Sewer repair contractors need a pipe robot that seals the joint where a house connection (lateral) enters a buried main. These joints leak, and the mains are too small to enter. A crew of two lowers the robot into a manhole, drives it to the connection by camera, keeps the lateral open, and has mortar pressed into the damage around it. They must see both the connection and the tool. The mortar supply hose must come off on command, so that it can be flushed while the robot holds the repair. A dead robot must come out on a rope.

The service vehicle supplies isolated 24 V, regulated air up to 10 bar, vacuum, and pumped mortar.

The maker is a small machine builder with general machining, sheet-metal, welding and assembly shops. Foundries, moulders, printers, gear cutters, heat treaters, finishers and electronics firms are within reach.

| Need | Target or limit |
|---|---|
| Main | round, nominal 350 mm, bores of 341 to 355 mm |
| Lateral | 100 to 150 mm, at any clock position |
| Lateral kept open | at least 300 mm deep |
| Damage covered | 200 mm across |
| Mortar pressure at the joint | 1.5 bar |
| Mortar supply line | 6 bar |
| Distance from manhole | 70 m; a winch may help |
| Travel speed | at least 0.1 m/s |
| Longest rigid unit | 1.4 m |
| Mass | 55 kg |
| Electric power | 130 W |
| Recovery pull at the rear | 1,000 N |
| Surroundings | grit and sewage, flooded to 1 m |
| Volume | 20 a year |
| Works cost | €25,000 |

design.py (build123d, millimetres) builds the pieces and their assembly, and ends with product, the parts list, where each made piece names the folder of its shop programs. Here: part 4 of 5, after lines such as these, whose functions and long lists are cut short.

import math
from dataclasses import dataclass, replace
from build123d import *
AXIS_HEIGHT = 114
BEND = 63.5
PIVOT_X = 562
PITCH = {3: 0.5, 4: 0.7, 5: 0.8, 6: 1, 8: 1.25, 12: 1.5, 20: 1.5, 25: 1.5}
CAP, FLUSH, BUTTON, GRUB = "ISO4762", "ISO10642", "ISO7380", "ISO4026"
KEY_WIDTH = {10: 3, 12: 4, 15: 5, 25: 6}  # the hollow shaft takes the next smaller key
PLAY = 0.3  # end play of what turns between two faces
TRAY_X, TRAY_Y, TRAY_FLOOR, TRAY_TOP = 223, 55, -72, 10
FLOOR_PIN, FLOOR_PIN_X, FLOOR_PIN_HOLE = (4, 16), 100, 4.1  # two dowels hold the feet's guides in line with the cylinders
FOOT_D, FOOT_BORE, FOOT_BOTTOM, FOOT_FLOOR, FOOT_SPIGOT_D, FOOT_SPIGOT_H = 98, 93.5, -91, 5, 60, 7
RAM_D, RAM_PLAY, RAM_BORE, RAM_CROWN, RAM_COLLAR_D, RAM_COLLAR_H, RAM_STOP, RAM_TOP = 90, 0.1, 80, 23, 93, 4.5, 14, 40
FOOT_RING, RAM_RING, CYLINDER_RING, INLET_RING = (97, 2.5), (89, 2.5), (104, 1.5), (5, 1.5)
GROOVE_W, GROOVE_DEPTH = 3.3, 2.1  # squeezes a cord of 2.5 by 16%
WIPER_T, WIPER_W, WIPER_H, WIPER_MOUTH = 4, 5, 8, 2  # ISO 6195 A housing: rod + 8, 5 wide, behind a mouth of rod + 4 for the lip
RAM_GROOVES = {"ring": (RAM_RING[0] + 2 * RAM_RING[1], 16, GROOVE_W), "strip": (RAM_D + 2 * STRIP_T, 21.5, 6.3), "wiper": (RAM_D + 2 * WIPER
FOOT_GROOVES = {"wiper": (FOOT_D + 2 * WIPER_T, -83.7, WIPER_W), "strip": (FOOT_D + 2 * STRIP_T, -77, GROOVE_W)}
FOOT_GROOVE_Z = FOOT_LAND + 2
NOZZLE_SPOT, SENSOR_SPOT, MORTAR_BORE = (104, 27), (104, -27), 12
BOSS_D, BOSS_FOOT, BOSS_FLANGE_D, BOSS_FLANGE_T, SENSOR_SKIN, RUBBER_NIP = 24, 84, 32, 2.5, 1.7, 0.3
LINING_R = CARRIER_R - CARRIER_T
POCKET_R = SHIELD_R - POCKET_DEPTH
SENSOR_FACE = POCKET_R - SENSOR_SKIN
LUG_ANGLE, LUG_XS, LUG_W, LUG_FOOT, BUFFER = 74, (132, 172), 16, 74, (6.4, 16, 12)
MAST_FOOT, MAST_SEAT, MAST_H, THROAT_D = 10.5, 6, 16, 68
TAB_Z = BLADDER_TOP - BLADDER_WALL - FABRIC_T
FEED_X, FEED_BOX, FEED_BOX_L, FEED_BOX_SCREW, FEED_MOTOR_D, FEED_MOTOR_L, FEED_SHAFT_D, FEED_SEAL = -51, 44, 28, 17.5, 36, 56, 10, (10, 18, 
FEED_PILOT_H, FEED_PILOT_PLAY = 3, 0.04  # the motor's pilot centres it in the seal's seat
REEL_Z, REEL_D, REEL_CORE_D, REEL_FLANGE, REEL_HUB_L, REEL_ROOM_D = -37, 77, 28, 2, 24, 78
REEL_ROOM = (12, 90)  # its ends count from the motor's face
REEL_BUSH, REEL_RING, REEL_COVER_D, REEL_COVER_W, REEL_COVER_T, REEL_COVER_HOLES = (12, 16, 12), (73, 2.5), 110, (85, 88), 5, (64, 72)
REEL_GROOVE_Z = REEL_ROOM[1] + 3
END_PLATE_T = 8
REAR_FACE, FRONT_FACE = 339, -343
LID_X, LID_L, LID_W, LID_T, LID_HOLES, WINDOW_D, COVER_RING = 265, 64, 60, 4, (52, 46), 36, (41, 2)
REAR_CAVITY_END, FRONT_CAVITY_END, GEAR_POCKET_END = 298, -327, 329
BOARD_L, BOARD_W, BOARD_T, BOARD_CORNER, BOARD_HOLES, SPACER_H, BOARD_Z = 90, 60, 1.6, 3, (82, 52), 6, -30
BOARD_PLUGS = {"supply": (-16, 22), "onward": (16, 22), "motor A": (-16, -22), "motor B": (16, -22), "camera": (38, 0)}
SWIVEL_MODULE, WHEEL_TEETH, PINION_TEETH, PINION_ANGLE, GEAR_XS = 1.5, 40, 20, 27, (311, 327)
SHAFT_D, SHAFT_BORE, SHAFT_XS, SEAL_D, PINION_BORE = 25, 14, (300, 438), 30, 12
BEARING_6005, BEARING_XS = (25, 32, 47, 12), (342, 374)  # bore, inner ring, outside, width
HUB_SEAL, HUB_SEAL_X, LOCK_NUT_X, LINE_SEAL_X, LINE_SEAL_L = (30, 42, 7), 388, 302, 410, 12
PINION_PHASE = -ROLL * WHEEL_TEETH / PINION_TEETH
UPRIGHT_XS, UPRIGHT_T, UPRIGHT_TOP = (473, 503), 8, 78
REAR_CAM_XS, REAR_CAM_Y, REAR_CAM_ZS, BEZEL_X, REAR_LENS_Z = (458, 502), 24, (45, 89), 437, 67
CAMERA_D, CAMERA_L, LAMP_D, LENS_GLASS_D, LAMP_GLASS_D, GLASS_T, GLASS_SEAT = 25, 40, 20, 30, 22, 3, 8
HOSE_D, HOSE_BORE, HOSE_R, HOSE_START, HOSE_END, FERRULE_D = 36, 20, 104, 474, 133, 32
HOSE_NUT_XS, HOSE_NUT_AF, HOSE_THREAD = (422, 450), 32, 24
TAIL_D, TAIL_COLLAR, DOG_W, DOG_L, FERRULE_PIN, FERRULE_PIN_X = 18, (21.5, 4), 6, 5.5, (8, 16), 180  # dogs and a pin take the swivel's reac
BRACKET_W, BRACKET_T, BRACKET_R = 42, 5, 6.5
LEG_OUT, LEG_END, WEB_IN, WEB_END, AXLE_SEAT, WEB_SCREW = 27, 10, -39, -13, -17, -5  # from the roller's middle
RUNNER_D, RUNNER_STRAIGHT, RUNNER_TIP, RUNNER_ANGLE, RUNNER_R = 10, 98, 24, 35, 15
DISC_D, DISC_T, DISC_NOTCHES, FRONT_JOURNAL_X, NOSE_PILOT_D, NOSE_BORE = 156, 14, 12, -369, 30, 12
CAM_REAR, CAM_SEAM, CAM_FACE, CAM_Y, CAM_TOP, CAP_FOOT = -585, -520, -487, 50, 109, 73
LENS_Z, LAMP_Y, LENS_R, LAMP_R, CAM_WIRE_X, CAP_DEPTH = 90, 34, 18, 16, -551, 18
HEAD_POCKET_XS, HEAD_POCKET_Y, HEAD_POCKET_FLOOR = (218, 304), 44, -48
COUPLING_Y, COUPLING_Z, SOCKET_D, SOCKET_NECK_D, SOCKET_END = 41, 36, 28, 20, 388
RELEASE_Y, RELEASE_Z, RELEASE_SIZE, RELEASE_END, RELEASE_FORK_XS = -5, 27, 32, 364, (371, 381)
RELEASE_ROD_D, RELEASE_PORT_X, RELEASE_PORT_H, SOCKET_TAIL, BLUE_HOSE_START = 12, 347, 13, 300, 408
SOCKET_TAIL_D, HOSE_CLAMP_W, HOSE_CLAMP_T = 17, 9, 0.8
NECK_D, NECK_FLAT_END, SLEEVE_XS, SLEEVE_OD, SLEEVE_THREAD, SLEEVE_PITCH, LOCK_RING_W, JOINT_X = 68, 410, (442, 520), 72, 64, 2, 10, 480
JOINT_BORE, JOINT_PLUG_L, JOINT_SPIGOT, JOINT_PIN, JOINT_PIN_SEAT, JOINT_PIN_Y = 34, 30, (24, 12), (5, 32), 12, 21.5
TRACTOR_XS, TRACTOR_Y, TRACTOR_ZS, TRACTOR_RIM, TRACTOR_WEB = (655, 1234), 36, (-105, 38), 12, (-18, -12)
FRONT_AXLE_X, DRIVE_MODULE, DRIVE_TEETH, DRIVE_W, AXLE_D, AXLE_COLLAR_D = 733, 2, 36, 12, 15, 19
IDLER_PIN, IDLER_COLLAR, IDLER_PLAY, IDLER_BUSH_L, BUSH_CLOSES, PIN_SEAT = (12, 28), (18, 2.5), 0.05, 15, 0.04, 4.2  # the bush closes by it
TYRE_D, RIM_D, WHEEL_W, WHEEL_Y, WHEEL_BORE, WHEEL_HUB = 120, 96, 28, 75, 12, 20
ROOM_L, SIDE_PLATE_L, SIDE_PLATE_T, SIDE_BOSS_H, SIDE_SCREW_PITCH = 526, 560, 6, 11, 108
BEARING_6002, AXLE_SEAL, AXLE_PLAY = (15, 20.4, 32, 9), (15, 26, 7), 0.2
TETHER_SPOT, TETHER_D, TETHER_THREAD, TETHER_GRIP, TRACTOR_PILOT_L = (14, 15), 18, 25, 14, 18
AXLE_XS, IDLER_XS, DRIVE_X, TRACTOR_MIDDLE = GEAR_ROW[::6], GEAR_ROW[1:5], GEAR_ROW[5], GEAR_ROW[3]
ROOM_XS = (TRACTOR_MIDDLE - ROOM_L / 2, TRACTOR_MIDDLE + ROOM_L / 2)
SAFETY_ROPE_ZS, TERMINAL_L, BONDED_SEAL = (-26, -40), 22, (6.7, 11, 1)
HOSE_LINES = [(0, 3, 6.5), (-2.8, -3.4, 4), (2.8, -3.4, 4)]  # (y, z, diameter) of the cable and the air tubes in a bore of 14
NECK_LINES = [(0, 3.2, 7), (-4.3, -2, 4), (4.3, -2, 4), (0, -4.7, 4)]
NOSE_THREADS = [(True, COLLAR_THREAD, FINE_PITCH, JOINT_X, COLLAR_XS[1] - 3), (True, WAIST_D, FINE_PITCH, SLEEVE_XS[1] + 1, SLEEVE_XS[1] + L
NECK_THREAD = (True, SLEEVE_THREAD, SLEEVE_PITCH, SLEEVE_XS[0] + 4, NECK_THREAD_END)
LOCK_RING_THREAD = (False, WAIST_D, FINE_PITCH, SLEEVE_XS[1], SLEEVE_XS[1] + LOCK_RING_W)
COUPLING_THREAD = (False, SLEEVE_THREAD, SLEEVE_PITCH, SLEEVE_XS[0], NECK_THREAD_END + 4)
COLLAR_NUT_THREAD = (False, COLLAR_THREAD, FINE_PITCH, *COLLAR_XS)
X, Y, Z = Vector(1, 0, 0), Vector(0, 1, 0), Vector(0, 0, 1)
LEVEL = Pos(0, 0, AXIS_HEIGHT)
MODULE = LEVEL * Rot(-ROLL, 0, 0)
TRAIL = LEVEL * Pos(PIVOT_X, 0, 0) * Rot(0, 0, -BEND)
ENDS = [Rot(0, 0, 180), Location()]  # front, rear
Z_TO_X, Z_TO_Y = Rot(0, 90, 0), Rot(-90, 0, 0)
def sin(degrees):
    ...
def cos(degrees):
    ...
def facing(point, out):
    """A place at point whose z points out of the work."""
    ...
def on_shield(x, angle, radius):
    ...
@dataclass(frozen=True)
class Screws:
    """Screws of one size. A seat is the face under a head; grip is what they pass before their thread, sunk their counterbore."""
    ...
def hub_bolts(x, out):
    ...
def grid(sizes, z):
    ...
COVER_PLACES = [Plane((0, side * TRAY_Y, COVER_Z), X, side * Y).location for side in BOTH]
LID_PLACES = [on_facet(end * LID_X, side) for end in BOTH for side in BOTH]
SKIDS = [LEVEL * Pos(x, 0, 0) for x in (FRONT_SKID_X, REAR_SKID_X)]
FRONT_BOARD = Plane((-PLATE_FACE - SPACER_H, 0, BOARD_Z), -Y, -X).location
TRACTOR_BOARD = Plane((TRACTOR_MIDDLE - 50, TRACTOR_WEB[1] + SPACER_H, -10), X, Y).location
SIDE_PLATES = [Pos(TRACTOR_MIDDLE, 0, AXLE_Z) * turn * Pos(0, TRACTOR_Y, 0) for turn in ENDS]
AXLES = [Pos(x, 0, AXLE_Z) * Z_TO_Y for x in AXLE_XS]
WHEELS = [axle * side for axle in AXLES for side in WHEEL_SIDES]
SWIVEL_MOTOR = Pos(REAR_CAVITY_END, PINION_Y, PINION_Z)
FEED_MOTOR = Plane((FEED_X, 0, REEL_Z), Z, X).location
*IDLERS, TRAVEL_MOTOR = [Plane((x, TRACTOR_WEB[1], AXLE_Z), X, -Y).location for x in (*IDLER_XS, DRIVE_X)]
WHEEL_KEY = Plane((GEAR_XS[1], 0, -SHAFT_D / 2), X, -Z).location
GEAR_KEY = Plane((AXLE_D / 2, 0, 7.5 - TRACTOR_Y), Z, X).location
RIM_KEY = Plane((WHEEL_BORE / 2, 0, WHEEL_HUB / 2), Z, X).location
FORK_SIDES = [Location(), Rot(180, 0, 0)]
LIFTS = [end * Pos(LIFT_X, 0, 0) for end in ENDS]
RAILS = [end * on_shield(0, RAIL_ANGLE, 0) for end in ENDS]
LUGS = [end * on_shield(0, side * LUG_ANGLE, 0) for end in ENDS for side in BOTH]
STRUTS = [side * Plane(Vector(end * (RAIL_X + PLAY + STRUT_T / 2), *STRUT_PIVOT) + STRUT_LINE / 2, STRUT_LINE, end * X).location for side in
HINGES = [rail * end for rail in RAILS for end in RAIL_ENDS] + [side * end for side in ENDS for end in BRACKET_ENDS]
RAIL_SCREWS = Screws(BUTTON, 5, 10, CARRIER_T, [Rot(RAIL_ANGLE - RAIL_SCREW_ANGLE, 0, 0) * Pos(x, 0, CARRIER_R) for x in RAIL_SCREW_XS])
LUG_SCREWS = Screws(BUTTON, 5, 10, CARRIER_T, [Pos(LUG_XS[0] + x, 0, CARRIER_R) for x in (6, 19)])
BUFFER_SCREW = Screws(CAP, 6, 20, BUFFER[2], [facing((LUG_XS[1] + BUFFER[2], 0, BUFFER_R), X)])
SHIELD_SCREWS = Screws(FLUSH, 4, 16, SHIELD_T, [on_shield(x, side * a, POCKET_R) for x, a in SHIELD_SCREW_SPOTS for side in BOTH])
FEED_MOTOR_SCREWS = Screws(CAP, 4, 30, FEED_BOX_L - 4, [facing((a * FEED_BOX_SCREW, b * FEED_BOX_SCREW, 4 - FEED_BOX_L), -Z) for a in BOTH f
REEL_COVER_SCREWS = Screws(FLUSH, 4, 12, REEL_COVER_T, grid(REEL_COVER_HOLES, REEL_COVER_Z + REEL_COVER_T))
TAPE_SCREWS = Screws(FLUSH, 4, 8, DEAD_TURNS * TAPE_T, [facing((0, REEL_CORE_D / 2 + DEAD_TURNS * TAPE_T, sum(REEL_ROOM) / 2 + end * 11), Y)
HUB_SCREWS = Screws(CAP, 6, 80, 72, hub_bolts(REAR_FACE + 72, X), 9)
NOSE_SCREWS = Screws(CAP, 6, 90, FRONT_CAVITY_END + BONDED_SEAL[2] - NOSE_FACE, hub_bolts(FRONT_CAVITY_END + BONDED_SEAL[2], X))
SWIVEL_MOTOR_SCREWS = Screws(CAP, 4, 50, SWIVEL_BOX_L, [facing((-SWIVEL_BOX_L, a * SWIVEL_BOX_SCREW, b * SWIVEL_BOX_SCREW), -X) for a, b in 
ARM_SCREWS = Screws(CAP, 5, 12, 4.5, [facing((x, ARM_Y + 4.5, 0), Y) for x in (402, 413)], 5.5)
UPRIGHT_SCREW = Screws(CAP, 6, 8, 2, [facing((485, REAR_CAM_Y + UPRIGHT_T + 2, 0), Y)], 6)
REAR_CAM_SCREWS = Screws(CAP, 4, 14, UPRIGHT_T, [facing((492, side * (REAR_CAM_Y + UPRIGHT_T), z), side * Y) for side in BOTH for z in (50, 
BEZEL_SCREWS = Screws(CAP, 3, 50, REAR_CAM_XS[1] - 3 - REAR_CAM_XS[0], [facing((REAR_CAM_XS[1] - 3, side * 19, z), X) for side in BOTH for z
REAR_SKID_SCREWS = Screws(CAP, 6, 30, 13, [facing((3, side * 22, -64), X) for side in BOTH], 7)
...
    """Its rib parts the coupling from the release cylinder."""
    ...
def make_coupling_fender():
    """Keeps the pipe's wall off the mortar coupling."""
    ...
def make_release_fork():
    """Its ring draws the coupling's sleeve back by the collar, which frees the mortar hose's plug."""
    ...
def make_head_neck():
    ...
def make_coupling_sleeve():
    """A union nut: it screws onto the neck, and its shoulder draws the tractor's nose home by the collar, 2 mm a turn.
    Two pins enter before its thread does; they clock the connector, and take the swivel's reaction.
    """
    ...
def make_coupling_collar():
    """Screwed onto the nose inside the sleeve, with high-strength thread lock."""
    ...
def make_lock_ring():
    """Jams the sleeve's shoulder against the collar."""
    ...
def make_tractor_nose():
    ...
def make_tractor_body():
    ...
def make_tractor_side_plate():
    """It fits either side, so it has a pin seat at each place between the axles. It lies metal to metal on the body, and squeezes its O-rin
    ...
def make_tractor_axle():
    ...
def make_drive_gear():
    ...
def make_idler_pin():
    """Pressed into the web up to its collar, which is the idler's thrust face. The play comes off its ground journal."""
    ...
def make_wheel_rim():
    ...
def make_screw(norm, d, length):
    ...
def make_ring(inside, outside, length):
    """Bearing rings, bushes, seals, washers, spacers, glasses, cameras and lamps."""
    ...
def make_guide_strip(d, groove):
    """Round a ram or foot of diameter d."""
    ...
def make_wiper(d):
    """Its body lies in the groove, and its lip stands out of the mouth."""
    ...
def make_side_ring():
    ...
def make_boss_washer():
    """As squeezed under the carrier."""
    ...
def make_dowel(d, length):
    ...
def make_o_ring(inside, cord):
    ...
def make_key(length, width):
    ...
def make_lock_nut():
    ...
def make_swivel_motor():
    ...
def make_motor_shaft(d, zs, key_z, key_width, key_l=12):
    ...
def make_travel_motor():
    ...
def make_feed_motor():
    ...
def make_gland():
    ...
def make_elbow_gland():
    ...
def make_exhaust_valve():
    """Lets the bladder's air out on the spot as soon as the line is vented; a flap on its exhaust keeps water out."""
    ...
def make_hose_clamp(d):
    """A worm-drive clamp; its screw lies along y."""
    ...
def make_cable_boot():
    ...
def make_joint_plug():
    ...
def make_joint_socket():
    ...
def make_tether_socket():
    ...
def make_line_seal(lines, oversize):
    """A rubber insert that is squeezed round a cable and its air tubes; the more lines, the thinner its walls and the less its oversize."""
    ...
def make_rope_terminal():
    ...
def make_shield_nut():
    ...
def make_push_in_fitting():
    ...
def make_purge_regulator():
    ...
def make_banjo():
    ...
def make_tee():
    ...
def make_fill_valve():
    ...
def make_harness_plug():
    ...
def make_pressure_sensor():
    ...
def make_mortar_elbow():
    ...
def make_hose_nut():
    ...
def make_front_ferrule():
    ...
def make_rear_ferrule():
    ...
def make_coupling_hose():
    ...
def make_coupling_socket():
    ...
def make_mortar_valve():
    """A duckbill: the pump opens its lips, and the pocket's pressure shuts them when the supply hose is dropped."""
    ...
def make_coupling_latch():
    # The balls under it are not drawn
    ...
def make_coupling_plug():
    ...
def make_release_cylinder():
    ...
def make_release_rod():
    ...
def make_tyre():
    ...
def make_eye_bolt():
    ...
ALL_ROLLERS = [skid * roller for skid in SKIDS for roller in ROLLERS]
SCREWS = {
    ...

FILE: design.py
    "Rail screw": RAIL_SCREWS.on(RAILS).on([MODULE]),
    "Lug screw": LUG_SCREWS.on(LUGS).on([MODULE]),
    "Buffer screw": BUFFER_SCREW.on(LUGS).on([MODULE]),
    "Shield screw": SHIELD_SCREWS.on([MODULE]),
    "Feed motor screw": FEED_MOTOR_SCREWS.on([MODULE * FEED_MOTOR]),
    "Reel cover screw": REEL_COVER_SCREWS.on([MODULE * FEED_MOTOR]),
    "Tape screw": TAPE_SCREWS.on([MODULE * FEED_MOTOR]),
    "Hub screw": HUB_SCREWS.on([MODULE]),
    "Nose screw": NOSE_SCREWS.on([MODULE]),
    "Swivel motor screw": SWIVEL_MOTOR_SCREWS.on([MODULE * SWIVEL_MOTOR]),
    "Arm screw": ARM_SCREWS.on(FORK_SIDES).on([MODULE]),
    "Upright screw": UPRIGHT_SCREW.on(FORK_SIDES).on([MODULE]),
    "Rear camera screw": REAR_CAM_SCREWS.on([MODULE]),
    "Bezel screw": BEZEL_SCREWS.on([MODULE]),
    "Front skid screw": FRONT_SKID_SCREWS.on(SKIDS[:1]),
    "Rear skid screw": REAR_SKID_SCREWS.on(SKIDS[1:]),
    "Roller screw": AXLE_SCREW.on(ALL_ROLLERS),
    "Bracket screw": WEB_SCREWS.on(ALL_ROLLERS),
    "Cheek screw": CHEEK_SCREWS.on([MODULE]),
    "Camera bracket screw": PIVOT_SCREWS.on([MODULE]),
    "Skirt screw": SKIRT_SCREWS.on([MODULE]),
    "Upper skirt screw": SLOPE_SCREWS.on([MODULE]),
    "Camera screw": CAMERA_SCREWS.on([MODULE]),
    "Camera cap screw": CAP_SCREWS.on([MODULE]),
    "Clamp screw": CLAMP_SCREWS.on([TRAIL]),
    "Deck screw": DECK_SCREWS.on([TRAIL]),
    "Potting plug": POTTING_PLUGS.on([TRAIL]),
    "Guard screw": GUARD_SCREWS.on([TRAIL]),
    "Head cheek screw": HEAD_CHEEK_SCREWS.on([TRAIL]),
    "Head plate screw": HEAD_PLATE_SCREWS.on([TRAIL]),
    "Neck screw": NECK_SCREWS.on([TRAIL]),
    "Strap screw": STRAP_SCREWS.on([TRAIL]),
    "Fender screw": FENDER_SCREWS.on([TRAIL]),
    "Cylinder screw": RELEASE_SCREWS.on([TRAIL]),
    "Fork screw": FORK_SCREW.on([TRAIL]),
    "Latch screw": LATCH_SCREW.on([TRAIL]),
    "Test plug": TEST_PLUGS.on([TRAIL]),
    "Pilot screw": PILOT_SCREWS.on([TRAIL]),
    "Side plate screw": SIDE_PLATE_SCREWS.on(SIDE_PLATES).on([TRAIL]),
    "Travel motor screw": TRAVEL_MOTOR_SCREWS.on([TRAIL * TRAVEL_MOTOR]),
    "Wheel screw": WHEEL_SCREW.on(WHEELS).on([TRAIL]),
}
FRONT_LENS, FRONT_LAMPS = optics(CAM_SEAM + CAP_DEPTH, -X)
FRONT_LENS_GLASS, LAMP_GLASSES = optics(CAM_FACE - GLASS_SEAT, X)
CAMERAS = [FRONT_LENS[0], facing((REAR_CAM_XS[0] - 8, 0, REAR_LENS_Z), X)]
LENS_GLASSES = [FRONT_LENS_GLASS[0], facing((BEZEL_X + GLASS_SEAT, 0, REAR_LENS_Z), -X)]
BUSHES = [LEVEL * facing((FRONT_JOURNAL_X, 0, 0), -X), LEVEL * facing((REAR_FACE, 0, 0), X)]
AXLE_BEARINGS = [TRAIL * plate * facing((x - TRACTOR_MIDDLE, AXLE_PLAY, 0), Y) for plate in SIDE_PLATES for x in AXLE_XS]
SWIVEL_BEARINGS = [LEVEL * Pos(x, 0, 0) * Z_TO_X for x in BEARING_XS]
SPACERS = LEVEL * Pos(BEARING_XS[0] + BEARING_6005[3], 0, 0) * Z_TO_X
BOARDS = [MODULE * FRONT_BOARD, TRAIL * TRACTOR_BOARD]
GLANDS = [MODULE * place for place in TRAY_GLANDS + [REAR_CAM_GLAND, NOSE_GLAND]] + [TRAIL * place for place in HEAD_GLANDS]
ALL_BANJOS = [MODULE * place for place in LIFT_PORTS] + [TRAIL * place for place in BANJOS]
TERMINALS = [MODULE * ROPE_TERMINALS[0], TRAIL * ROPE_TERMINALS[1]]
SHIELD_NUTS = [MODULE * seat * Pos(0, 0, LINING_R - POCKET_R - 0.07) * Rot(180, 0, 0) for seat in SHIELD_SCREWS.seats]
HALF_TOOTH = Rot(0, 0, 180 / DRIVE_TEETH)
IDLER_SEATS = [idler * Pos(0, 0, TRACTOR_WEB[1] - TRACTOR_WEB[0] + IDLER_COLLAR[1]) for idler in IDLERS]
DRIVE_GEARS = [*[axle * Pos(0, 0, 3 - TRACTOR_Y) for axle in AXLES], TRAVEL_MOTOR * Pos(0, 0, 9) * HALF_TOOTH,
               *[seat * Pos(0, 0, DRIVE_W) * Rot(180, 0, 0) * (HALF_TOOTH if k % 2 else Location()) for k, seat in enumerate(IDLER_SEATS, 1)]]
SOCKET = TRAIL * Pos(0, COUPLING_Y, COUPLING_Z) * Z_TO_X
SHAFT_AXIS = LEVEL * Z_TO_X
PINION = MODULE * SWIVEL_MOTOR * Z_TO_X
FEED, BLADDER_FOOT, TIP = MODULE * FEED_MOTOR, MODULE * Pos(0, 0, MAST_FOOT), MODULE * Pos(0, 0, TAB_Z)
NOZZLE, SENSOR = (MODULE * on_shield(*spot, 0) for spot in (NOZZLE_SPOT, SENSOR_SPOT))


def point(place, *xyz):
    return list((place * Pos(*xyz)).position)


def way(place, direction=Z):
    return list((place * Pos(direction)).position - place.position)


def screws(name):
    group = SCREWS[name]
    screw = make_screw(group.norm, group.d, group.length)
    return [seat * screw for seat in group.seats]


def cable(d, finish, *runs, bend=4):
    """Runs are (body, frame, corners ...). Corners are rounded over bend diameters; with bend 0 it hangs through them."""
    corners = [(body, Vector(point(frame, *corner))) for body, frame, *run in runs for corner in run]
    through = [(*corners[0], corners[1][1] - corners[0][1])]
    for (_, before), (body, here), (_, after) in zip(corners, corners[1:], corners[2:]):
        come, go = (here - before).normalized(), (after - here).normalized()
        reach = min(bend * d, (here - before).length / 2, (after - here).length / 2)
        through += [(body, here - come * reach, come), (body, here + go * reach, go)] if bend else [(body, here, come + go)]
    through.append((*corners[-1], corners[-1][1] - corners[-2][1]))
    through = through[:1] + [b for a, b in zip(through, through[1:]) if (b[1] - a[1]).length > 0.5]
    return {"d": d, "finish": finish, "through": [[body, list(at), list(along.normalized())] for body, at, along in through]}


def plug_on(body, board, name, height):
    """A cable's last two corners, down into a plug of a board."""
    return body, board, (*BOARD_PLUGS[name], height), (*BOARD_PLUGS[name], BOARD_T)


def through_hose(y, z):
    """From the head's pocket to the rear housing."""
    centre = LEVEL * Pos(PIVOT_X - HOSE_R * math.tan(math.radians(BEND / 2)), -HOSE_R, z)
    radius = (HOSE_R + y) / cos(BEND / 8)
    bow = [(radius * sin(k * BEND / 8), radius * cos(k * BEND / 8), 0) for k in (7, 5, 3, 1)]
    return ("tractor", TRAIL, (HEAD_POCKET_XS[0] + 8, y, z), (HOSE_END, y, z)), ("shaft", centre, *bow), ("shaft", LEVEL, (SHAFT_XS[0], y, z))


def through_tractor(y, z):
    """From the tether socket to the joint with the head."""
    path = [(TRACTOR_XS[1] - TETHER_GRIP, *TETHER_SPOT), (DRIVE_X, *TETHER_SPOT), (TRACTOR_MIDDLE + 20, 27, 15), (FRONT_AXLE_X + 40, 27, 15), (ROOM_XS[0] + 40, 0, 0), (JOINT_X + JOINT_PLUG_L, 0, 0)]
    return "tractor", TRAIL, *[(a, b + y, c + z) for a, b, c in path]


def through_neck(y, z, *onward):
    """From the joint with the tractor into the head's pocket."""
    return "tractor", TRAIL, (JOINT_X - JOINT_PLUG_L, y, z), (HEAD_POCKET_XS[1] - 16, y, z), *onward


def coiled(path, turns, radius):
    """Corners of a helix round a path."""
    spine = Edge.make_spline([Vector(p) for p in path])
    corners = []
    for k in range(6 * turns + 1):
        along = spine % (k / (6 * turns))
        side = along.cross(Z).normalized()
        corners.append(tuple(spine @ (k / (6 * turns)) + (side * cos(60 * k) + along.cross(side) * sin(60 * k)) * radius))
    return corners


def copies(name, *numbers):
    """Names of copies; with no numbers, all of a group of screws."""
    return [f"{name}-{n}" for n in numbers or range(1, len(SCREWS[name].seats) + 1)]


def several(name, count):
    return copies(name, *range(1, count + 1))


def ones(*names):
    return [f"{name}-1" for name in names]


def put(names, frame=Location(), direction=None, travel=30):
    names = [names] if isinstance(names, str) else names
    names = [name if name[0] == "@" or name[-1].isdigit() else f"{name}-1" for name in names]
    return {"put": names, "from": way(frame, direction), "travel": travel} if direction else {"put": names}


def put_each(name, places, travel=30, direction=Z, first=1):
    return [put(f"{name}-{n}", place, direction, travel) for n, place in enumerate(places, first)]


def fasten(name, *numbers):
    """One step for the screws that come from one side."""
    group, sides = SCREWS[name], {}
    for copy in copies(name, *numbers):
        seat = group.seats[int(copy.split("-")[-1]) - 1]
        sides.setdefault(tuple(round(v, 6) for v in way(seat)), []).append(copy)
    return [{"put": names, "from": list(side), "travel": group.length + group.sunk + 2} for side, names in sides.items()]


def put_from_aside(name, travel, places=(), first=1):
    """Screws and sleeves that lie between the module's housings: each comes in from the side, then along its axis."""
    moves = [(way(seat, travel * Z), Vector(0, seat.position.Y, seat.position.Z - AXIS_HEIGHT)) for seat in places or SCREWS[name].seats]
    return [{"put": [f"{name}-{n}"], "path": [along, list(aside)]} for n, (along, aside) in enumerate(moves, first)]


def unit(name, steps, frame, direction, travel):
    """Built aside, then put in."""
    return [{"group": name, "steps": steps}, put("@" + name, frame, direction, travel)]


def thread(male, d, pitch, start, end, axis=Z):
    return {"male": male, "d": d, "pitch": pitch, "from": list(axis * start), "to": list(axis * end)}


def made(name, material, finish, **more):
    return {name: {"folder": name.lower().replace(" ", "_"), "material": material, "finish": finish, **more}}


def bought(name, sold_as, material, finish, **more):
    return {name: {"bought": sold_as, "material": material, "finish": finish, **more}}


if __name__ == "__main__":
    side_cover, gasket, housing_cover, board = make_side_cover(), make_housing_gasket(), make_housing_cover(), make_control_board()
    fork_arm, upright, skid_bush = make_fork_arm(), make_upright(), make_skid_bush()
    bracket, runner, roller, roller_sleeve = make_roller_bracket(), make_runner(), make_roller(), make_roller_sleeve()
    piston, ram, cylinder_head, strut_bracket = make_foot_piston(), make_lift_piston(), make_cylinder_head(), make_strut_bracket()
    strut, rail, hinge_sleeve, shield_nut = make_strut(), make_shield_rail(), make_hinge_sleeve(), make_shield_nut()
    stop_lug, buffer, boss_washer = make_stop_lug(), make_ring(*BUFFER), make_boss_washer()
    ram_strip, ram_wiper = make_guide_strip(RAM_D, RAM_GROOVES["strip"]), make_wiper(RAM_D)
    foot_strip, foot_wiper = make_guide_strip(FOOT_D, FOOT_GROOVES["strip"]), make_wiper(FOOT_D)
    hose_seal, neck_seal, joint_pin, floor_pin = make_line_seal(HOSE_LINES, 1), make_line_seal(NECK_LINES, 0.5), make_dowel(*JOINT_PIN), make_dowel(*FLOOR_PIN)
    side_plate, axle, drive_gear, rim, tyre = make_tractor_side_plate(), make_tractor_axle(), make_drive_gear(), make_wheel_rim(), make_tyre()
    gland, fitting, banjo, harness_plug, eye_bolt = make_gland(), make_push_in_fitting(), make_banjo(), make_harness_plug(), make_eye_bolt()
    swivel_inner, swivel_outer = make_ring(*BEARING_6005[:2], BEARING_6005[3]), make_ring(BEARING_6005[1] + 0.6, *BEARING_6005[2:])
    axle_inner, axle_outer = make_ring(*BEARING_6002[:2], BEARING_6002[3]), make_ring(BEARING_6002[1] + 0.6, *BEARING_6002[2:])
    foot_ring, ram_ring, cylinder_ring, cover_ring = (make_o_ring(*ring) for ring in (FOOT_RING, RAM_RING, CYLINDER_RING, COVER_RING))
    camera, lamp = make_ring(0, CAMERA_D, CAMERA_L), make_ring(0, LAMP_D, CAMERA_L)
    lens_glass, lamp_glass = make_ring(0, LENS_GLASS_D, GLASS_T), make_ring(0, LAMP_GLASS_D, GLASS_T)
    side_ring, axle_seal, bonded_seal, terminal = make_side_ring(), make_ring(*AXLE_SEAL), make_ring(*BONDED_SEAL), make_rope_terminal()
    idler_pin, idler_bush = make_idler_pin(), make_ring(IDLER_PIN[0] + BUSH_CLOSES, AXLE_D + BUSH_CLOSES, IDLER_BUSH_L)
    board_spacer, wheel_washer, gear_key, rim_key = make_ring(3.2, 6, SPACER_H), make_ring(5.3, 20, 2), make_key(12, 5), make_key(14, 4)
    assembly = Compound(children=[
        TRAIL * make_tractor_body(),  # Tractor body-1
        *[TRAIL * place * side_plate for place in SIDE_PLATES],  # Tractor side plate
        *[TRAIL * place * axle for place in AXLES],  # Tractor axle
        *[TRAIL * place * side_ring for place in SIDE_PLATES],  # Side plate ring
        *[TRAIL * place * drive_gear for place in DRIVE_GEARS],  # Drive gear
        *[TRAIL * place * idler_pin for place in IDLERS],  # Idler pin
        *[TRAIL * place * idler_bush for place in IDLER_SEATS],  # Idler bush
        *[TRAIL * Pos(x, 0, 0) * neck_seal for x in (ROOM_XS[0] - LINE_SEAL_L, HEAD_POCKET_XS[1])],  # Tractor line seal
        *[TRAIL * place * rim for place in WHEELS],  # Wheel rim
        *[TRAIL * place * tyre for place in WHEELS],  # Tyre
        *[TRAIL * place * Pos(0, 0, WHEEL_HUB) * wheel_washer for place in WHEELS],  # Wheel washer
        *[TRAIL * place * RIM_KEY * rim_key for place in WHEELS],  # Rim key
        *[TRAIL * place * GEAR_KEY * gear_key for place in AXLES],  # Gear key
        *[place * axle_inner for place in AXLE_BEARINGS],  # Axle bearing inner ring
        *[place * axle_outer for place in AXLE_BEARINGS],  # Axle bearing outer ring
        *[place * Pos(0, 0, SIDE_PLATE_T + SIDE_BOSS_H - AXLE_SEAL[2] - AXLE_PLAY) * axle_seal for place in AXLE_BEARINGS],  # Axle seal
        TRAIL * TRAVEL_MOTOR * make_travel_motor(),  # Travel motor-1
        TRAIL * TRAVEL_MOTOR * HALF_TOOTH * make_motor_shaft(AXLE_D, (-24.9, 21), 14, 5),  # Travel motor shaft-1
        TRAIL * TETHER_SOCKET * make_tether_socket(),  # Tether socket-1
        *[place * eye_bolt for place in [TRAIL * eye for eye in EYES] + [MODULE * TOW_EYE]],  # Recovery eye
        TRAIL * make_tractor_nose(),  # Tractor nose-1
        TRAIL * make_lock_ring(),  # Lock ring-1
        TRAIL * make_coupling_sleeve(),  # Coupling sleeve-1
        TRAIL * make_coupling_collar(),  # Coupling collar-1
        TRAIL * make_joint_socket(),  # Joint socket-1
        TRAIL * make_joint_plug(),  # Joint plug-1
        *[TRAIL * place * Pos(0, 0, JOINT_PIN_SEAT - JOINT_PIN[1]) * joint_pin for place in JOINT_PINS],  # Joint pin
        TRAIL * make_head_neck(),  # Head neck-1
        TRAIL * make_head_plate(),  # Head plate-1
        TRAIL * make_head_body(),  # Head body-1
        TRAIL * make_head_deck(),  # Head deck-1
        TRAIL * make_deck_gasket(),  # Deck gasket-1
        TRAIL * make_clamp_cap(),  # Clamp cap-1
        TRAIL * Pos(FERRULE_PIN_X, 0, FERRULE_D / 2 - 6) * make_dowel(*FERRULE_PIN),  # Ferrule pin-1
        TRAIL * make_hose_guard(),  # Hose guard-1
        TRAIL * make_left_head_cheek(),  # Left head cheek-1
        TRAIL * make_right_head_cheek(),  # Right head cheek-1
        TRAIL * make_coupling_strap(),  # Coupling strap-1
        TRAIL * make_coupling_fender(),  # Coupling fender-1
        SOCKET * make_coupling_socket(),  # Mortar socket-1
        SOCKET * make_mortar_valve(),  # Mortar valve-1
        SOCKET * make_coupling_latch(),  # Mortar latch-1
        SOCKET * make_coupling_plug(),  # Mortar plug-1
        SOCKET * Pos(0, 0, SOCKET_TAIL + 1) * Rot(0, 0, -120) * make_hose_clamp(SOCKET_TAIL_D),  # Small hose clamp-1
        SOCKET * Pos(0, 0, BLUE_HOSE_START - HOSE_CLAMP_W) * Rot(0, 0, 75) * make_hose_clamp(SOCKET_D + 2),  # Large hose clamp-1
        TRAIL * make_release_cylinder(),  # Release cylinder-1
        TRAIL * Pos(0, RELEASE_Y, RELEASE_Z) * make_release_rod(),  # Release rod-1
        TRAIL * make_release_fork(),  # Release fork-1
        TRAIL * TEE * make_tee(),  # Air tee-1
        TRAIL * make_rear_ferrule(),  # Rear ferrule-1
        LEVEL * Pos(PIVOT_X, 0, 0) * make_coupling_hose(),  # Coupling hose-1
        LEVEL * make_front_ferrule(),  # Front ferrule-1
        SHAFT_AXIS * make_hose_nut(),  # Hose nut-1
        LEVEL * make_swivel_shaft(),  # Swivel shaft-1
        *[place * hose_seal for place in (LEVEL * Pos(LINE_SEAL_X, 0, 0), TRAIL * Pos(HEAD_POCKET_XS[0] - LINE_SEAL_L, 0, 0))],  # Shaft line seal
        LEVEL * WHEEL_KEY * make_key(20, 6),  # Swivel key-1
        SHAFT_AXIS * Pos(0, 0, GEAR_XS[0]) * make_swivel_wheel(),  # Swivel wheel-1
        SHAFT_AXIS * Pos(0, 0, LOCK_NUT_X) * make_lock_nut(),  # Lock nut-1
        *[place * swivel_inner for place in SWIVEL_BEARINGS],  # Swivel bearing inner ring
        *[place * swivel_outer for place in SWIVEL_BEARINGS],  # Swivel bearing outer ring
        SPACERS * make_inner_spacer(),  # Inner spacer-1
        SPACERS * make_outer_spacer(),  # Outer spacer-1
        SHAFT_AXIS * Pos(0, 0, HUB_SEAL_X) * make_ring(*HUB_SEAL),  # Hub seal-1
        MODULE * make_bearing_hub(),  # Bearing hub-1
        MODULE * SWIVEL_MOTOR * make_swivel_motor(),  # Swivel motor-1
        PINION * Rot(0, 0, PINION_PHASE) * make_motor_shaft(PINION_BORE, (-19.9, GEAR_XS[1] - REAR_CAVITY_END), 21, 4),  # Swivel motor shaft-1
        PINION * Pos(0, 0, GEAR_XS[0] - REAR_CAVITY_END) * Rot(0, 0, PINION_PHASE) * make_swivel_pinion(),  # Swivel pinion-1
        MODULE * make_tray(),  # Tray-1
        MODULE * make_floor_plate(),  # Floor plate-1

        *[MODULE * place * Pos(0, 0, -FLOOR_PIN[1] / 2) * floor_pin for place in FLOOR_PINS],  # Floor pin
        MODULE * make_counter_support(),  # Counter support-1
        *[MODULE * place * side_cover for place in COVER_PLACES],  # Side cover
        MODULE * make_front_end_plate(),  # Front end plate-1
        MODULE * make_rear_end_plate(),  # Rear end plate-1
        *[MODULE * end * gasket for end in ENDS],  # Housing gasket
        MODULE * make_front_housing(),  # Front housing-1
        MODULE * make_rear_housing(),  # Rear housing-1
        *[MODULE * place * housing_cover for place in LID_PLACES],  # Housing cover
        *[MODULE * place * Pos(0, 0, -0.6 * COVER_RING[1] + 0.45) * cover_ring for place in LID_PLACES],  # Cover ring
        *[place * board for place in BOARDS],  # Control board
        *[place * seat * board_spacer for place in BOARDS for seat in grid(BOARD_HOLES, -SPACER_H)],  # Board spacer
        *[place * harness_plug for place in HARNESS_PLUGS],  # Harness plug
        *[place * gland for place in GLANDS],  # Cable gland
        TRAIL * HEAD_GLANDS[0] * make_cable_boot(),  # Cable boot-1
        *[place * fitting for place in (MODULE * LIFT_INLET, TRAIL * DECK_INLET)],  # Air fitting
        MODULE * PURGE_PORT * make_purge_regulator(),  # Purge regulator-1
        *[place * banjo for place in ALL_BANJOS],  # Banjo
        MODULE * INLET_SEAT * Pos(0, 0, -0.375 * INLET_RING[1]) * make_o_ring(*INLET_RING),  # Inlet ring-1
        *[MODULE * seat * bonded_seal for seat in hub_bolts(FRONT_CAVITY_END, X)],  # Bonded seal
        *[place * terminal for place in TERMINALS],  # Rope terminal
        MODULE * FILL_VALVE * make_fill_valve(),  # Fill valve-1
        *[MODULE * side * fork_arm for side in FORK_SIDES],  # Fork arm
        *[MODULE * Pos(0, y, 0) * upright for y in (0, -2 * REAR_CAM_Y - UPRIGHT_T)],  # Upright
        MODULE * make_rear_camera_body(),  # Rear camera body-1
        MODULE * make_rear_camera_bezel(),  # Rear camera bezel-1
        MODULE * make_front_axle(),  # Front axle-1
        MODULE * make_nose_frame(),  # Nose frame-1
        MODULE * make_left_nose_cheek(),  # Left nose cheek-1
        MODULE * make_right_nose_cheek(),  # Right nose cheek-1
        MODULE * make_left_nose_skirt(),  # Left nose skirt-1
        MODULE * make_right_nose_skirt(),  # Right nose skirt-1
        MODULE * make_camera_bracket(),  # Camera bracket-1
        MODULE * make_camera_housing(),  # Camera housing-1
        MODULE * make_camera_cap(),  # Camera cap-1
        *[MODULE * place * camera for place in CAMERAS],  # Camera
        *[MODULE * place * lamp for place in FRONT_LAMPS],  # Lamp
        *[MODULE * place * lens_glass for place in LENS_GLASSES],  # Camera window
        *[MODULE * place * lamp_glass for place in LAMP_GLASSES],  # Lamp window
        SKIDS[0] * make_front_hanger(),  # Front hanger-1
        SKIDS[1] * make_rear_hanger(),  # Rear hanger-1
        SKIDS[0] * make_front_skid_plate(),  # Front skid plate-1
        SKIDS[1] * make_rear_skid_plate(),  # Rear skid plate-1
        *[place * skid_bush for place in BUSHES],  # Skid bush
        *[place * bracket for place in ALL_ROLLERS],  # Roller bracket
        *[place * Pos(0, LEG_END + RUNNER_D / 2, LEG_OUT - BRACKET_T / 2) * runner for place in ALL_ROLLERS],  # Runner
        *[place * roller for place in ALL_ROLLERS],  # Roller
        *[place * roller_sleeve for place in ALL_ROLLERS],  # Roller sleeve
        *[MODULE * lift * piston for lift in LIFTS],  # Foot piston
        *[MODULE * lift * Pos(0, 0, FOOT_GROOVE_Z + GROOVE_W / 2) * foot_ring for lift in LIFTS],  # Foot ring
        *[MODULE * lift * ram for lift in LIFTS],  # Lift piston
        *[MODULE * lift * cylinder_head for lift in LIFTS],  # Cylinder head
        *[MODULE * lift * Pos(0, 0, RAM_GROOVES["ring"][1] + GROOVE_W / 2) * ram_ring for lift in LIFTS],  # Ram ring
        *[MODULE * lift * ram_strip for lift in LIFTS],  # Ram strip
        *[MODULE * lift * Pos(0, 0, RAM_GROOVES["wiper"][1]) * ram_wiper for lift in LIFTS],  # Ram wiper
        *[MODULE * lift * foot_strip for lift in LIFTS],  # Foot strip
        *[MODULE * lift * facing((0, 0, FOOT_GROOVES["wiper"][1] + WIPER_W), -Z) * foot_wiper for lift in LIFTS],  # Foot wiper
        *[MODULE * lift * Pos(0, 0, TRAY_TOP + 0.375 * CYLINDER_RING[1]) * cylinder_ring for lift in LIFTS],  # Cylinder ring
        MODULE * make_bolster(),  # Bolster-1
        MODULE * make_front_pad(),  # Front pad-1
        MODULE * make_rear_pad(),  # Rear pad-1
        *[MODULE * side * strut_bracket for side in ENDS],  # Strut bracket
        *[MODULE * place * strut for place in STRUTS],  # Strut
        *[MODULE * place * rail for place in RAILS],  # Shield rail
        *[MODULE * place * hinge_sleeve for place in HINGES],  # Hinge sleeve
        *[MODULE * place * stop_lug for place in LUGS],  # Stop lug
        *[MODULE * seat * Pos(0, 0, -BUFFER[2]) * buffer for seat in BUFFER_SCREW.on(LUGS).seats],  # Buffer
        MODULE * make_shield_carrier(),  # Shield carrier-1
        *[place * shield_nut for place in SHIELD_NUTS],  # Shield nut
        NOZZLE * make_injection_nozzle(),  # Injection nozzle-1
        NOZZLE * make_mortar_elbow(),  # Mortar elbow-1
        SENSOR * make_sensor_boss(),  # Sensor boss-1
        SENSOR * make_pressure_sensor(),  # Pressure sensor-1
        *[place * boss_washer for place in (NOZZLE, SENSOR)],  # Boss washer
        MODULE * make_shield(),  # Shield-1
        MODULE * make_opening_rim(),  # Opening rim-1
        MODULE * make_feed_case(),  # Feed case-1
        MODULE * make_feed_gasket(),  # Feed gasket-1
        MODULE * make_feed_lid(),  # Feed lid-1
        FEED * make_feed_motor(),  # Feed motor-1
        FEED * make_motor_shaft(FEED_SHAFT_D, (-19.9, REEL_ROOM[0] + REEL_HUB_L), REEL_ROOM[0] + REEL_HUB_L / 2, KEY_WIDTH[FEED_SHAFT_D], 20),  # Feed motor shaft-1
        FEED * Pos(0, 0, FEED_PILOT_H) * make_ring(*FEED_SEAL),  # Feed seal-1
        FEED * make_feed_reel(),  # Feed reel-1
        FEED * Pos(0, 0, REEL_ROOM[1] - PLAY - REEL_BUSH[2]) * make_ring(REEL_BUSH[0] + BUSH_CLOSES, REEL_BUSH[1] + BUSH_CLOSES, REEL_BUSH[2]),  # Reel bush-1
        FEED * make_pull_tape(),  # Pull tape-1
        FEED * make_reel_cover(),  # Reel cover-1
        FEED * Pos(0, 0, REEL_GROOVE_Z + GROOVE_W / 2) * make_o_ring(*REEL_RING),  # Reel ring-1
        MODULE * FEED_GLAND * make_elbow_gland(),  # Elbow gland-1
        MODULE * BLADDER_PORT * make_exhaust_valve(),  # Exhaust valve-1
        BLADDER_FOOT * make_mast_base(),  # Mast base-1
        MODULE * make_bladder(),  # Bladder-1
        MODULE * make_bladder_fabric(),  # Bladder fabric-1
        TIP * make_bladder_tab(),  # Bladder tab-1
        MODULE * make_bladder_guard(),  # Bladder guard-1
        *screws("Floor screw"),  # Floor screw
        *screws("Support screw"),  # Support screw
        *screws("Mast screw"),  # Mast screw
        *screws("Case screw"),  # Case screw
        *screws("Feed lid screw"),  # Feed lid screw
        *screws("Side cover screw"),  # Side cover screw
        *screws("End plate screw"),  # End plate screw
        *screws("Housing screw"),  # Housing screw
        *screws("Housing cover screw"),  # Housing cover screw
        *screws("Drain plug"),  # Drain plug
        *screws("Vent plug"),  # Vent plug
        *screws("Earth screw"),  # Earth screw
        *screws("Board screw"),  # Board screw
        *screws("Cylinder head screw"),  # Cylinder head screw
        *screws("Grease plug"),  # Grease plug
        *screws("Bolster screw"),  # Bolster screw
        *screws("Strut bracket screw"),  # Strut bracket screw
        *screws("Hinge screw"),  # Hinge screw
        *screws("Rail screw"),  # Rail screw
        *screws("Lug screw"),  # Lug screw
        *screws("Buffer screw"),  # Buffer screw
        *screws("Shield screw"),  # Shield screw
        *screws("Feed motor screw"),  # Feed motor screw
        *screws("Reel cover screw"),  # Reel cover screw
        *screws("Tape screw"),  # Tape screw
        *screws("Hub screw"),  # Hub screw
        *screws("Nose screw"),  # Nose screw
        *screws("Swivel motor screw"),  # Swivel motor screw
        *screws("Arm screw"),  # Arm screw
        *screws("Upright screw"),  # Upright screw
        *screws("Rear camera screw"),  # Rear camera screw
        *screws("Bezel screw"),  # Bezel screw
        *screws("Front skid screw"),  # Front skid screw
        *screws("Rear skid screw"),  # Rear skid screw
        *screws("Roller screw"),  # Roller screw
        *screws("Bracket screw"),  # Bracket screw
        *screws("Cheek screw"),  # Cheek screw
        *screws("Camera bracket screw"),  # Camera bracket screw
        *screws("Skirt screw"),  # Skirt screw
        *screws("Upper skirt screw"),  # Upper skirt screw
        *screws("Camera screw"),  # Camera screw
        *screws("Camera cap screw"),  # Camera cap screw
        *screws("Clamp screw"),  # Clamp screw
        *screws("Deck screw"),  # Deck screw
        *screws("Potting plug"),  # Potting plug
        *screws("Guard screw"),  # Guard screw
        *screws("Head cheek screw"),  # Head cheek screw
        *screws("Head plate screw"),  # Head plate screw
        *screws("Neck screw"),  # Neck screw
        *screws("Strap screw"),  # Strap screw
        *screws("Fender screw"),  # Fender screw
        *screws("Cylinder screw"),  # Cylinder screw
        *screws("Fork screw"),  # Fork screw
        *screws("Latch screw"),  # Latch screw
        *screws("Test plug"),  # Test plug
        *screws("Pilot screw"),  # Pilot screw
        *screws("Side plate screw"),  # Side plate screw
        *screws("Travel motor screw"),  # Travel motor screw
        *screws("Wheel screw"),  # Wheel screw
    ])

    ALUMINIUM, STAINLESS, STEEL, BRASS, ACETAL = "aluminium 6061-T6", "stainless steel 304", "steel C45", "brass C360", "acetal (POM)"
    BRIGHT, BLACK, ORANGE, RUBBER = "aluminium", "black anodised", "#d9730d paint", "black rubber"
    TRAVEL_UNIT, SWIVEL_UNIT = "worm gear motor 24 V 60 W, 14 N m, with encoder", "planetary and worm gear motor 24 V 30 W 1000:1, 16 N m, with slip clutch and absolute encoder"
    FEED_UNIT, RELEASE_UNIT = "planetary and worm gear motor 24 V 40 W 200:1, 6.5 N m, with slip clutch of 8 N m and encoder", "compact air cylinder 20 x 6, spring return"
    HOSE_UNIT, MORTAR_UNIT = "push hose DN20 with four counter-wound steel spirals, dogged tail and M24 x 1.5 union nut", "quick coupling DN12 for mortar, with a duckbill non-return valve in its socket"
    JOINT_UNIT = "hybrid connector insert 34 mm, ten contacts and three air ways, potted, IP68"
    pieces = {}
    for name in ("Tractor body", "Tractor side plate", "Wheel rim", "Head plate", "Head body", "Head deck", "Clamp cap", "Hose guard", "Coupling strap", "Coupling fender", "Outer spacer",
                 "Bearing hub", "Tray", "Floor plate", "Side cover", "Front end plate", "Rear end plate", "Fork arm", "Upright", "Rear camera body", "Rear camera bezel",
                 "Nose frame", "Left nose cheek", "Right nose cheek", "Camera housing", "Camera cap", "Front hanger", "Front skid plate", "Rear skid plate", "Foot piston",
                 "Lift piston", "Feed lid", "Feed reel", "Reel cover", "Mast base"):
        pieces |= made(name, ALUMINIUM, BRIGHT)
    for name in ("Front housing", "Rear housing", "Housing cover", "Front axle", "Camera bracket", "Rear hanger", "Cylinder head", "Bolster", "Strut bracket", "Feed case", "Bladder guard", "Counter support"):
        pieces |= made(name, ALUMINIUM, BLACK)
    for name in ("Tractor axle", "Inner spacer", "Roller bracket", "Runner", "Roller sleeve", "Hinge sleeve", "Injection nozzle", "Sensor boss"):
        pieces |= made(name, STAINLESS, "stainless steel")
    for name in ("Drive gear", "Idler pin", "Swivel wheel", "Swivel pinion"):
        pieces |= made(name, STEEL, "steel")
    for name, group in SCREWS.items():
        pieces |= bought(name, f"{group.norm} M{group.d}x{group.length}", STAINLESS, "stainless steel")
    for piece in (
        made("Tractor nose", ALUMINIUM, BRIGHT, threads=[thread(*each, X) for each in NOSE_THREADS]),
        made("Head neck", ALUMINIUM, BRIGHT, threads=[thread(*NECK_THREAD, X)]),
        made("Lock ring", ALUMINIUM, BRIGHT, threads=[thread(*LOCK_RING_THREAD, X)]),
        made("Coupling sleeve", BRASS, "brass", threads=[thread(*COUPLING_THREAD, X)]),
        made("Release fork", BRASS, "brass"),
        made("Coupling collar", STAINLESS, "stainless steel", threads=[thread(*COLLAR_NUT_THREAD, X)]),
        made("Swivel shaft", STAINLESS, "stainless steel"),
        made("Skid bush", "phosphor bronze", "bronze"),
        made("Strut", "phosphor bronze", "bronze"),
        made("Left nose skirt", "aluminium 5052-H32", BRIGHT),
        made("Right nose skirt", "aluminium 5052-H32", BRIGHT),
        made("Left head cheek", "PA12", "#e4e8ec plastic"),
        made("Right head cheek", "PA12", "#e4e8ec plastic"),
        made("Roller", ACETAL, "#cfc7a3 plastic"),
        made("Shield carrier", "stainless spring steel 301", ORANGE),
        made("Shield rail", ALUMINIUM, ORANGE),
        made("Stop lug", ALUMINIUM, ORANGE),
        made("Front pad", "foam", "black plastic"),
        made("Rear pad", "foam", "black plastic"),
        made("Shield", "rubber NBR", "#b89f72 plastic"),
        made("Bladder", "rubber CR", RUBBER),
        *[made(f"{name} gasket", "rubber NBR", RUBBER) for name in ("Housing", "Deck", "Feed")],
        made("Control board", "FR4", "green plastic"),
        bought("Travel motor", TRAVEL_UNIT, "steel", "black paint", grams=1400),
        bought("Travel motor shaft", TRAVEL_UNIT, "steel", "steel", grams=65),
        bought("Swivel motor", SWIVEL_UNIT, "steel", "black paint", grams=720),
        bought("Swivel motor shaft", SWIVEL_UNIT, "steel", "steel", grams=45),
        bought("Feed motor", FEED_UNIT, "steel", "steel", grams=590),
        bought("Feed motor shaft", FEED_UNIT, "steel", "steel", grams=35),
        bought("Release cylinder", RELEASE_UNIT, ALUMINIUM, BRIGHT, grams=85, threads=Screws(CAP, 5, 4, 0, BANJOS[1:]).tapped_holes()),
        bought("Release rod", RELEASE_UNIT, BRASS, "brass", grams=30, threads=FORK_SCREW.on([Pos(0, -RELEASE_Y, -RELEASE_Z)]).tapped_holes()),
        bought("Coupling hose", HOSE_UNIT, "rubber NBR", RUBBER, grams=350),
        bought("Front ferrule", HOSE_UNIT, STAINLESS, "stainless steel"),
        bought("Rear ferrule", HOSE_UNIT, STAINLESS, "stainless steel"),
        bought("Hose nut", HOSE_UNIT, BRASS, "brass", threads=[thread(False, HOSE_THREAD, 1.5, HOSE_NUT_XS[0], SHAFT_XS[1])]),
        bought("Mortar socket", MORTAR_UNIT, STAINLESS, "stainless steel"),
        bought("Mortar valve", MORTAR_UNIT, "rubber NBR", RUBBER),
        bought("Mortar latch", MORTAR_UNIT, STAINLESS, "stainless steel"),
        bought("Mortar plug", MORTAR_UNIT, STAINLESS, "stainless steel"),
        bought("Mortar elbow", "swivel hose elbow M20 x 1.5 for 12 mm hose", STAINLESS, "stainless steel", threads=[thread(True, 20, 1.5, BOSS_FOOT, POCKET_R)]),
        bought("Pressure sensor", "flush pressure sensor M20 x 1.5, 6 bar, 24 V, 4 to 20 mA, IP68", STAINLESS, "stainless steel", grams=70, threads=[thread(True, 20, 1.5, BOSS_FOOT, SENSOR_FACE)]),
        bought("Tether socket", "hybrid bulkhead connector M25 x 1.5, 24 V 10 A, ten contacts and three air ways, IP68", STAINLESS, "stainless steel", grams=190,
               threads=[thread(True, TETHER_THREAD, PITCH[TETHER_THREAD], 0, -TETHER_GRIP)]),
        bought("Rope terminal", "swaged stud terminal M5 for 3 mm wire rope", STAINLESS, "stainless steel", threads=[thread(True, 5, PITCH[5], 0, -8)]),
        bought("Recovery eye", "DIN 580 M8 eye bolt", STAINLESS, "stainless steel", threads=[thread(True, 8, PITCH[8], 0, -13)]),
        bought("Lock nut", "KM5 lock nut M25 x 1.5", "steel", "steel", threads=[thread(False, SHAFT_D, 1.5, 0, 7)]),
        bought("Air fitting", "push-in fitting M5 for 4 mm tube", BRASS, "nickel", threads=[thread(True, 5, PITCH[5], 0, -4)]),
        bought("Purge regulator", "miniature regulator M5 for 4 mm tube, preset to 0.3 bar, relieving", BRASS, "nickel", threads=[thread(True, 5, PITCH[5], 0, -4)]),
        bought("Joint plug", JOINT_UNIT, "PA6", "black plastic"),
        bought("Joint socket", JOINT_UNIT, "PA6", "black plastic"),
        bought("Banjo", "push-in banjo fitting M5 for 4 mm tube", "PA6", "black plastic", threads=[thread(True, 5, PITCH[5], 0, -4)]),
        bought("Air tee", "push-in tee for 4 mm tube", "PA6", "#2fa8f0 plastic"),
        bought("Fill valve", "fill valve M8", BRASS, "brass", threads=[thread(True, 8, PITCH[8], 0, -END_PLATE_T)]),
        bought("Cable gland", "GLAND M12", BRASS, "nickel"),
        bought("Elbow gland", "elbow cable gland M12 x 1.5, IP68", "PA6", "black plastic", threads=[thread(True, 12, PITCH[12], 0, -8)]),
        bought("Exhaust valve", "quick-exhaust valve M5 for 4 mm tube, 0.2 to 8 bar, with non-return exhaust", BRASS, "nickel", threads=[thread(True, 5, PITCH[5], 0, -4)]),
        bought("Cable boot", "bend relief boot for an M12 gland", "rubber NBR", RUBBER),
        bought("Harness plug", "keyed 16-way harness connector, 8 A, self-adhesive", "PA6", "black plastic"),
        bought("Camera", "colour camera module 25 x 40, 24 V 1 W", ALUMINIUM, "black paint", grams=35),
        bought("Lamp", "LED lamp module 20 x 40, 24 V 3 W", ALUMINIUM, "chrome", grams=25),
        bought("Camera window", "glass disc 30 x 3", "glass", "clear"),
        bought("Lamp window", "glass disc 22 x 3", "glass", "clear"),
        bought("Swivel bearing inner ring", "BEARING 6005", "steel", "steel"),
        bought("Swivel bearing outer ring", "BEARING 6005", "steel", "steel"),
        bought("Axle bearing inner ring", "BEARING 6002", "steel", "steel"),
        bought("Axle bearing outer ring", "BEARING 6002", "steel", "steel"),
        bought("Hub seal", "shaft seal 30 x 42 x 7", "rubber NBR", RUBBER),
        bought("Axle seal", "shaft seal 15 x 26 x 7", "rubber NBR", RUBBER),
        bought("Feed seal", "pressure shaft seal 10 x 18 x 6, 5 bar", "rubber NBR", RUBBER),
        bought("Ram wiper", "wiper ring 90 x 98 x 5/8", "rubber NBR", RUBBER),
        bought("Foot wiper", "wiper ring 98 x 106 x 5/8", "rubber NBR", RUBBER),
        bought("Ram strip", "guide strip 6.1 x 1.5, by the metre", "PTFE", "brown plastic", flexible=True),
        bought("Foot strip", "guide strip 3.1 x 1.5, by the metre", "PTFE", "brown plastic", flexible=True),
        bought("Boss washer", "rubber washer 24 x 32 x 5", "rubber NBR", RUBBER),
        bought("Buffer", "spacer sleeve 6.4 x 16 x 12", "PA6", "black plastic"),
        *[bought(f"{name} ring", "ORING {}x{}".format(*ring), "rubber NBR", RUBBER) for name, ring in
          (("Foot", FOOT_RING), ("Ram", RAM_RING), ("Cylinder", CYLINDER_RING), ("Inlet", INLET_RING), ("Cover", COVER_RING), ("Reel", REEL_RING))],
        bought("Side plate ring", "O-ring cord of 2 mm, vulcanised endless, 1290 long", "rubber NBR", RUBBER),
        bought("Bonded seal", "bonded sealing washer 6.7 x 11 x 1", STAINLESS, "stainless steel"),
        bought("Shaft line seal", "multiple sealing insert 14 x 12 for one line of 6.5 and two of 4", "rubber NBR", RUBBER),
        bought("Tractor line seal", "multiple sealing insert 14 x 12 for one line of 7 and three of 4", "rubber NBR", RUBBER),
        bought("Opening rim", "rubber edge profile, by the metre", "rubber EPDM", RUBBER),
        bought("Shield nut", "ISO10511 M4", STAINLESS, "stainless steel"),
        bought("Floor pin", "ISO2338 {}x{}".format(*FLOOR_PIN), STAINLESS, "stainless steel"),
        bought("Joint pin", "ISO2338 {}x{}".format(*JOINT_PIN), STAINLESS, "stainless steel"),
        bought("Ferrule pin", "ISO2338 {}x{}".format(*FERRULE_PIN), STAINLESS, "stainless steel"),
        bought("Idler bush", "sintered bronze bush 12 x 15 x 15", "sintered bronze", "bronze"),
        bought("Reel bush", "sintered bronze bush 12 x 16 x 12", "sintered bronze", "bronze"),
        bought("Bladder fabric", "rubberised packer hose 76 x 0.5 with aramid cords, 100 N/mm, locks at 160 across", "fabric", "black rubber"),
        bought("Bladder tab", "polyester webbing 50 x 1, folded and sewn", "fabric", "white plastic"),
        bought("Pull tape", "polyester webbing 50 x 1, 10 kN, by the metre", "fabric", "white plastic"),
        bought("Small hose clamp", "DIN 3017 worm-drive clamp 12 to 20 x 9", STAINLESS, "stainless steel"),
        bought("Large hose clamp", "DIN 3017 worm-drive clamp 20 to 32 x 9", STAINLESS, "stainless steel"),
        bought("Tyre", "solid rubber tyre 120 x 28 with carbide grit in its tread", "rubber NBR", RUBBER),
        bought("Wheel washer", "washer 5.3 x 20 x 2", STAINLESS, "stainless steel"),
        bought("Board spacer", "spacer sleeve 3.2 x 6 x 6", BRASS, "nickel"),
        bought("Swivel key", "DIN 6885 parallel key 6 x 6 x 20", "steel", "steel"),
        bought("Gear key", "DIN 6885 parallel key 5 x 5 x 12", "steel", "steel"),
        bought("Rim key", "DIN 6885 parallel key 4 x 4 x 14", "steel", "steel"),
    ):
        pieces |= piece

    def wheel_set(n):
        on_wheels = [copy for name in ("Wheel rim", "Tyre", "Wheel washer", "Rim key", "Wheel screw") for copy in copies(name, 2 * n - 1, 2 * n)]
        return [f"Tractor axle-{n}", f"Drive gear-{n}", f"Gear key-{n}", *copies("Axle bearing inner ring", 3 - n, 2 + n), *on_wheels]

    def skid(n, end):
        at_rollers = [copy for name in ("Roller bracket", "Runner", "Roller sleeve", "Roller screw", "Bracket screw") for copy in copies(name, 2 * n - 1, 2 * n)]
        return [*ones(f"{end} hanger", f"{end} skid plate"), f"Skid bush-{n}", *copies(f"{end} skid screw"), *at_rollers]

    bodies = {
        "tractor": [],
        "travel": ["Travel motor shaft-1", "Drive gear-3"],
        "front wheels": wheel_set(1),
        "rear wheels": wheel_set(2),
        **{f"idler {n}": [f"Drive gear-{3 + n}", f"Idler bush-{n}"] for n in range(1, 5)},
        "release": ones("Release rod", "Release fork", "Fork screw", "Mortar latch", "Latch screw"),
        "shaft": ones("Coupling hose", "Front ferrule", "Hose nut", "Swivel shaft", "Shaft line seal", "Swivel key", "Swivel wheel", "Lock nut", "Inner spacer")
        + several("Swivel bearing inner ring", 2),
        "module": [
            *ones("Tray", "Floor plate", "Inlet ring", "Front end plate", "Rear end plate", "Front housing", "Rear housing", "Bearing hub", "Hub seal", "Outer spacer",
                  "Swivel motor", "Control board", "Harness plug", "Fill valve", "Rear camera body", "Rear camera bezel", "Front axle", "Nose frame", "Left nose cheek",
                  "Right nose cheek", "Left nose skirt", "Right nose skirt", "Camera bracket", "Camera housing", "Camera cap", "Air fitting", "Purge regulator", "Rope terminal",
                  "Feed case", "Feed gasket", "Feed lid", "Feed motor", "Feed seal", "Reel cover", "Reel ring", "Elbow gland", "Exhaust valve", "Mast base", "Bladder", "Bladder fabric", "Bladder guard"),
            *[copy for name in ("Swivel bearing outer ring", "Side cover", "Housing gasket", "Fork arm", "Upright", "Camera", "Lamp", "Camera window", "Lamp window",
                                "Cylinder head", "Ram ring", "Cylinder ring", "Ram strip", "Ram wiper", "Foot strip", "Foot wiper", "Floor pin") for copy in several(name, 2)],
            *[copy for name in ("Housing cover", "Cover ring", "Board spacer", "Board screw", "Bonded seal") for copy in several(name, 4)],
            *several("Cable gland", 6), *several("Banjo", 2), "Recovery eye-3",
            *[copy for name in ("Floor screw", "Cylinder head screw", "Grease plug", "Mast screw", "Side cover screw", "End plate screw", "Housing screw", "Housing cover screw", "Drain plug",
                                "Vent plug", "Earth screw", "Case screw", "Feed lid screw", "Feed motor screw", "Reel cover screw", "Hub screw", "Nose screw", "Swivel motor screw", "Arm screw",
                                "Upright screw", "Rear camera screw", "Bezel screw", "Cheek screw", "Camera bracket screw", "Skirt screw", "Upper skirt screw", "Camera screw", "Camera cap screw")
              for copy in copies(name)]],
        "pinion": ones("Swivel motor shaft", "Swivel pinion"),
        "front skid": skid(1, "Front"),
        "rear skid": skid(2, "Rear"),
        **{f"roller {n}": [f"Roller-{n}"] for n in range(1, 5)},
        "foot": ["Counter support-1", *several("Foot piston", 2), *several("Foot ring", 2), *copies("Support screw")],
        "shield": [*ones("Bolster", "Front pad", "Rear pad", "Shield carrier", "Injection nozzle", "Mortar elbow", "Sensor boss", "Pressure sensor", "Shield", "Opening rim"),
                   *[copy for name in ("Lift piston", "Strut bracket", "Shield rail", "Boss washer") for copy in several(name, 2)],
                   *[copy for name in ("Strut", "Stop lug", "Buffer", "Shield nut") for copy in several(name, 4)], *several("Hinge sleeve", 8),
                   *[copy for name in ("Bolster screw", "Strut bracket screw", "Hinge screw", "Rail screw", "Lug screw", "Buffer screw", "Shield screw") for copy in copies(name)]],
        "reel": [*ones("Feed motor shaft", "Feed reel", "Reel bush", "Pull tape"), *copies("Tape screw")],
        "bladder tip": ["Bladder tab-1"],
    }

    joins = [
        *[[f"Tyre-{n}", f"Wheel rim-{n}", "glue"] for n in range(1, 5)],
        *[[f"Axle bearing outer ring-{n}", f"Tractor side plate-{(n + 1) // 2}", "press"] for n in range(1, 5)],
        *[[f"Axle seal-{n}", f"Tractor side plate-{(n + 1) // 2}", "press"] for n in range(1, 5)],
        *[[ring, f"Tractor axle-{n}", "press"] for n in (1, 2) for ring in copies("Axle bearing inner ring", 3 - n, 2 + n)],
        *[[f"Idler pin-{n}", "Tractor body-1", "press"] for n in range(1, 5)],
        *[[f"Idler bush-{n}", f"Drive gear-{3 + n}", "press"] for n in range(1, 5)],
        ["Tractor line seal-1", "Tractor body-1", "press"],
        ["Shaft line seal-1", "Swivel shaft-1", "press"],
        *[[seal, "Head body-1", "press"] for seal in ("Tractor line seal-2", "Shaft line seal-2")],
        ["Joint socket-1", "Tractor nose-1", "glue"],
        ["Joint plug-1", "Head neck-1", "glue"],
        *[[pin, "Tractor nose-1", "glue"] for pin in several("Joint pin", 2)],
        ["Ferrule pin-1", "Clamp cap-1", "glue"],
        *[[pin, "Floor plate-1", "press"] for pin in several("Floor pin", 2)],
        ["Cable boot-1", "Cable gland-7", "press"],
        ["Drive gear-3", "Travel motor shaft-1", "glue"],
        ["Swivel pinion-1", "Swivel motor shaft-1", "glue"],
        ["Hub seal-1", "Bearing hub-1", "press"],
        ["Rear ferrule-1", "Clamp cap-1", "clamp"],
        *[["Coupling hose-1", ferrule, "glue"] for ferrule in ones("Front ferrule", "Rear ferrule")],  # its maker crimps and vulcanises them over inserts
        ["Mortar socket-1", "Coupling strap-1", "clamp"],
        ["Small hose clamp-1", "Mortar socket-1", "clamp"],
        ["Large hose clamp-1", "Mortar plug-1", "clamp"],
        ["Harness plug-1", "Rear end plate-1", "glue"],
        ["Harness plug-2", "Head body-1", "glue"],
        ["Camera window-1", "Camera cap-1", "glue"],
        ["Camera window-2", "Rear camera bezel-1", "glue"],
        *[[window, "Camera cap-1", "glue"] for window in several("Lamp window", 2)],
        ["Skid bush-1", "Front hanger-1", "press"],
        ["Skid bush-2", "Rear hanger-1", "press"],
        *[[f"Runner-{n}", f"Roller bracket-{n}", "weld"] for n in range(1, 5)],
        *[[pad, "Bolster-1", "glue"] for pad in ones("Front pad", "Rear pad")],
        ["Shield-1", "Shield carrier-1", "glue"],
        ["Opening rim-1", "Shield-1", "glue"],
        ["Feed seal-1", "Feed case-1", "press"],
        ["Feed reel-1", "Feed motor shaft-1", "glue"],
        ["Reel bush-1", "Feed reel-1", "press"],
        ["Mast base-1", "Feed case-1", "glue"],
        ["Bladder-1", "Bladder fabric-1", "overmould"],
        ["Bladder tab-1", "Bladder fabric-1", "sew"],
    ]

    def hinge(name, on, moves, place, direction=Z, **more):
        return {"name": name, "type": "hinge", "on": on, "moves": moves, "at": point(place, 0, 0, 0), "axis": way(place, direction), **more}
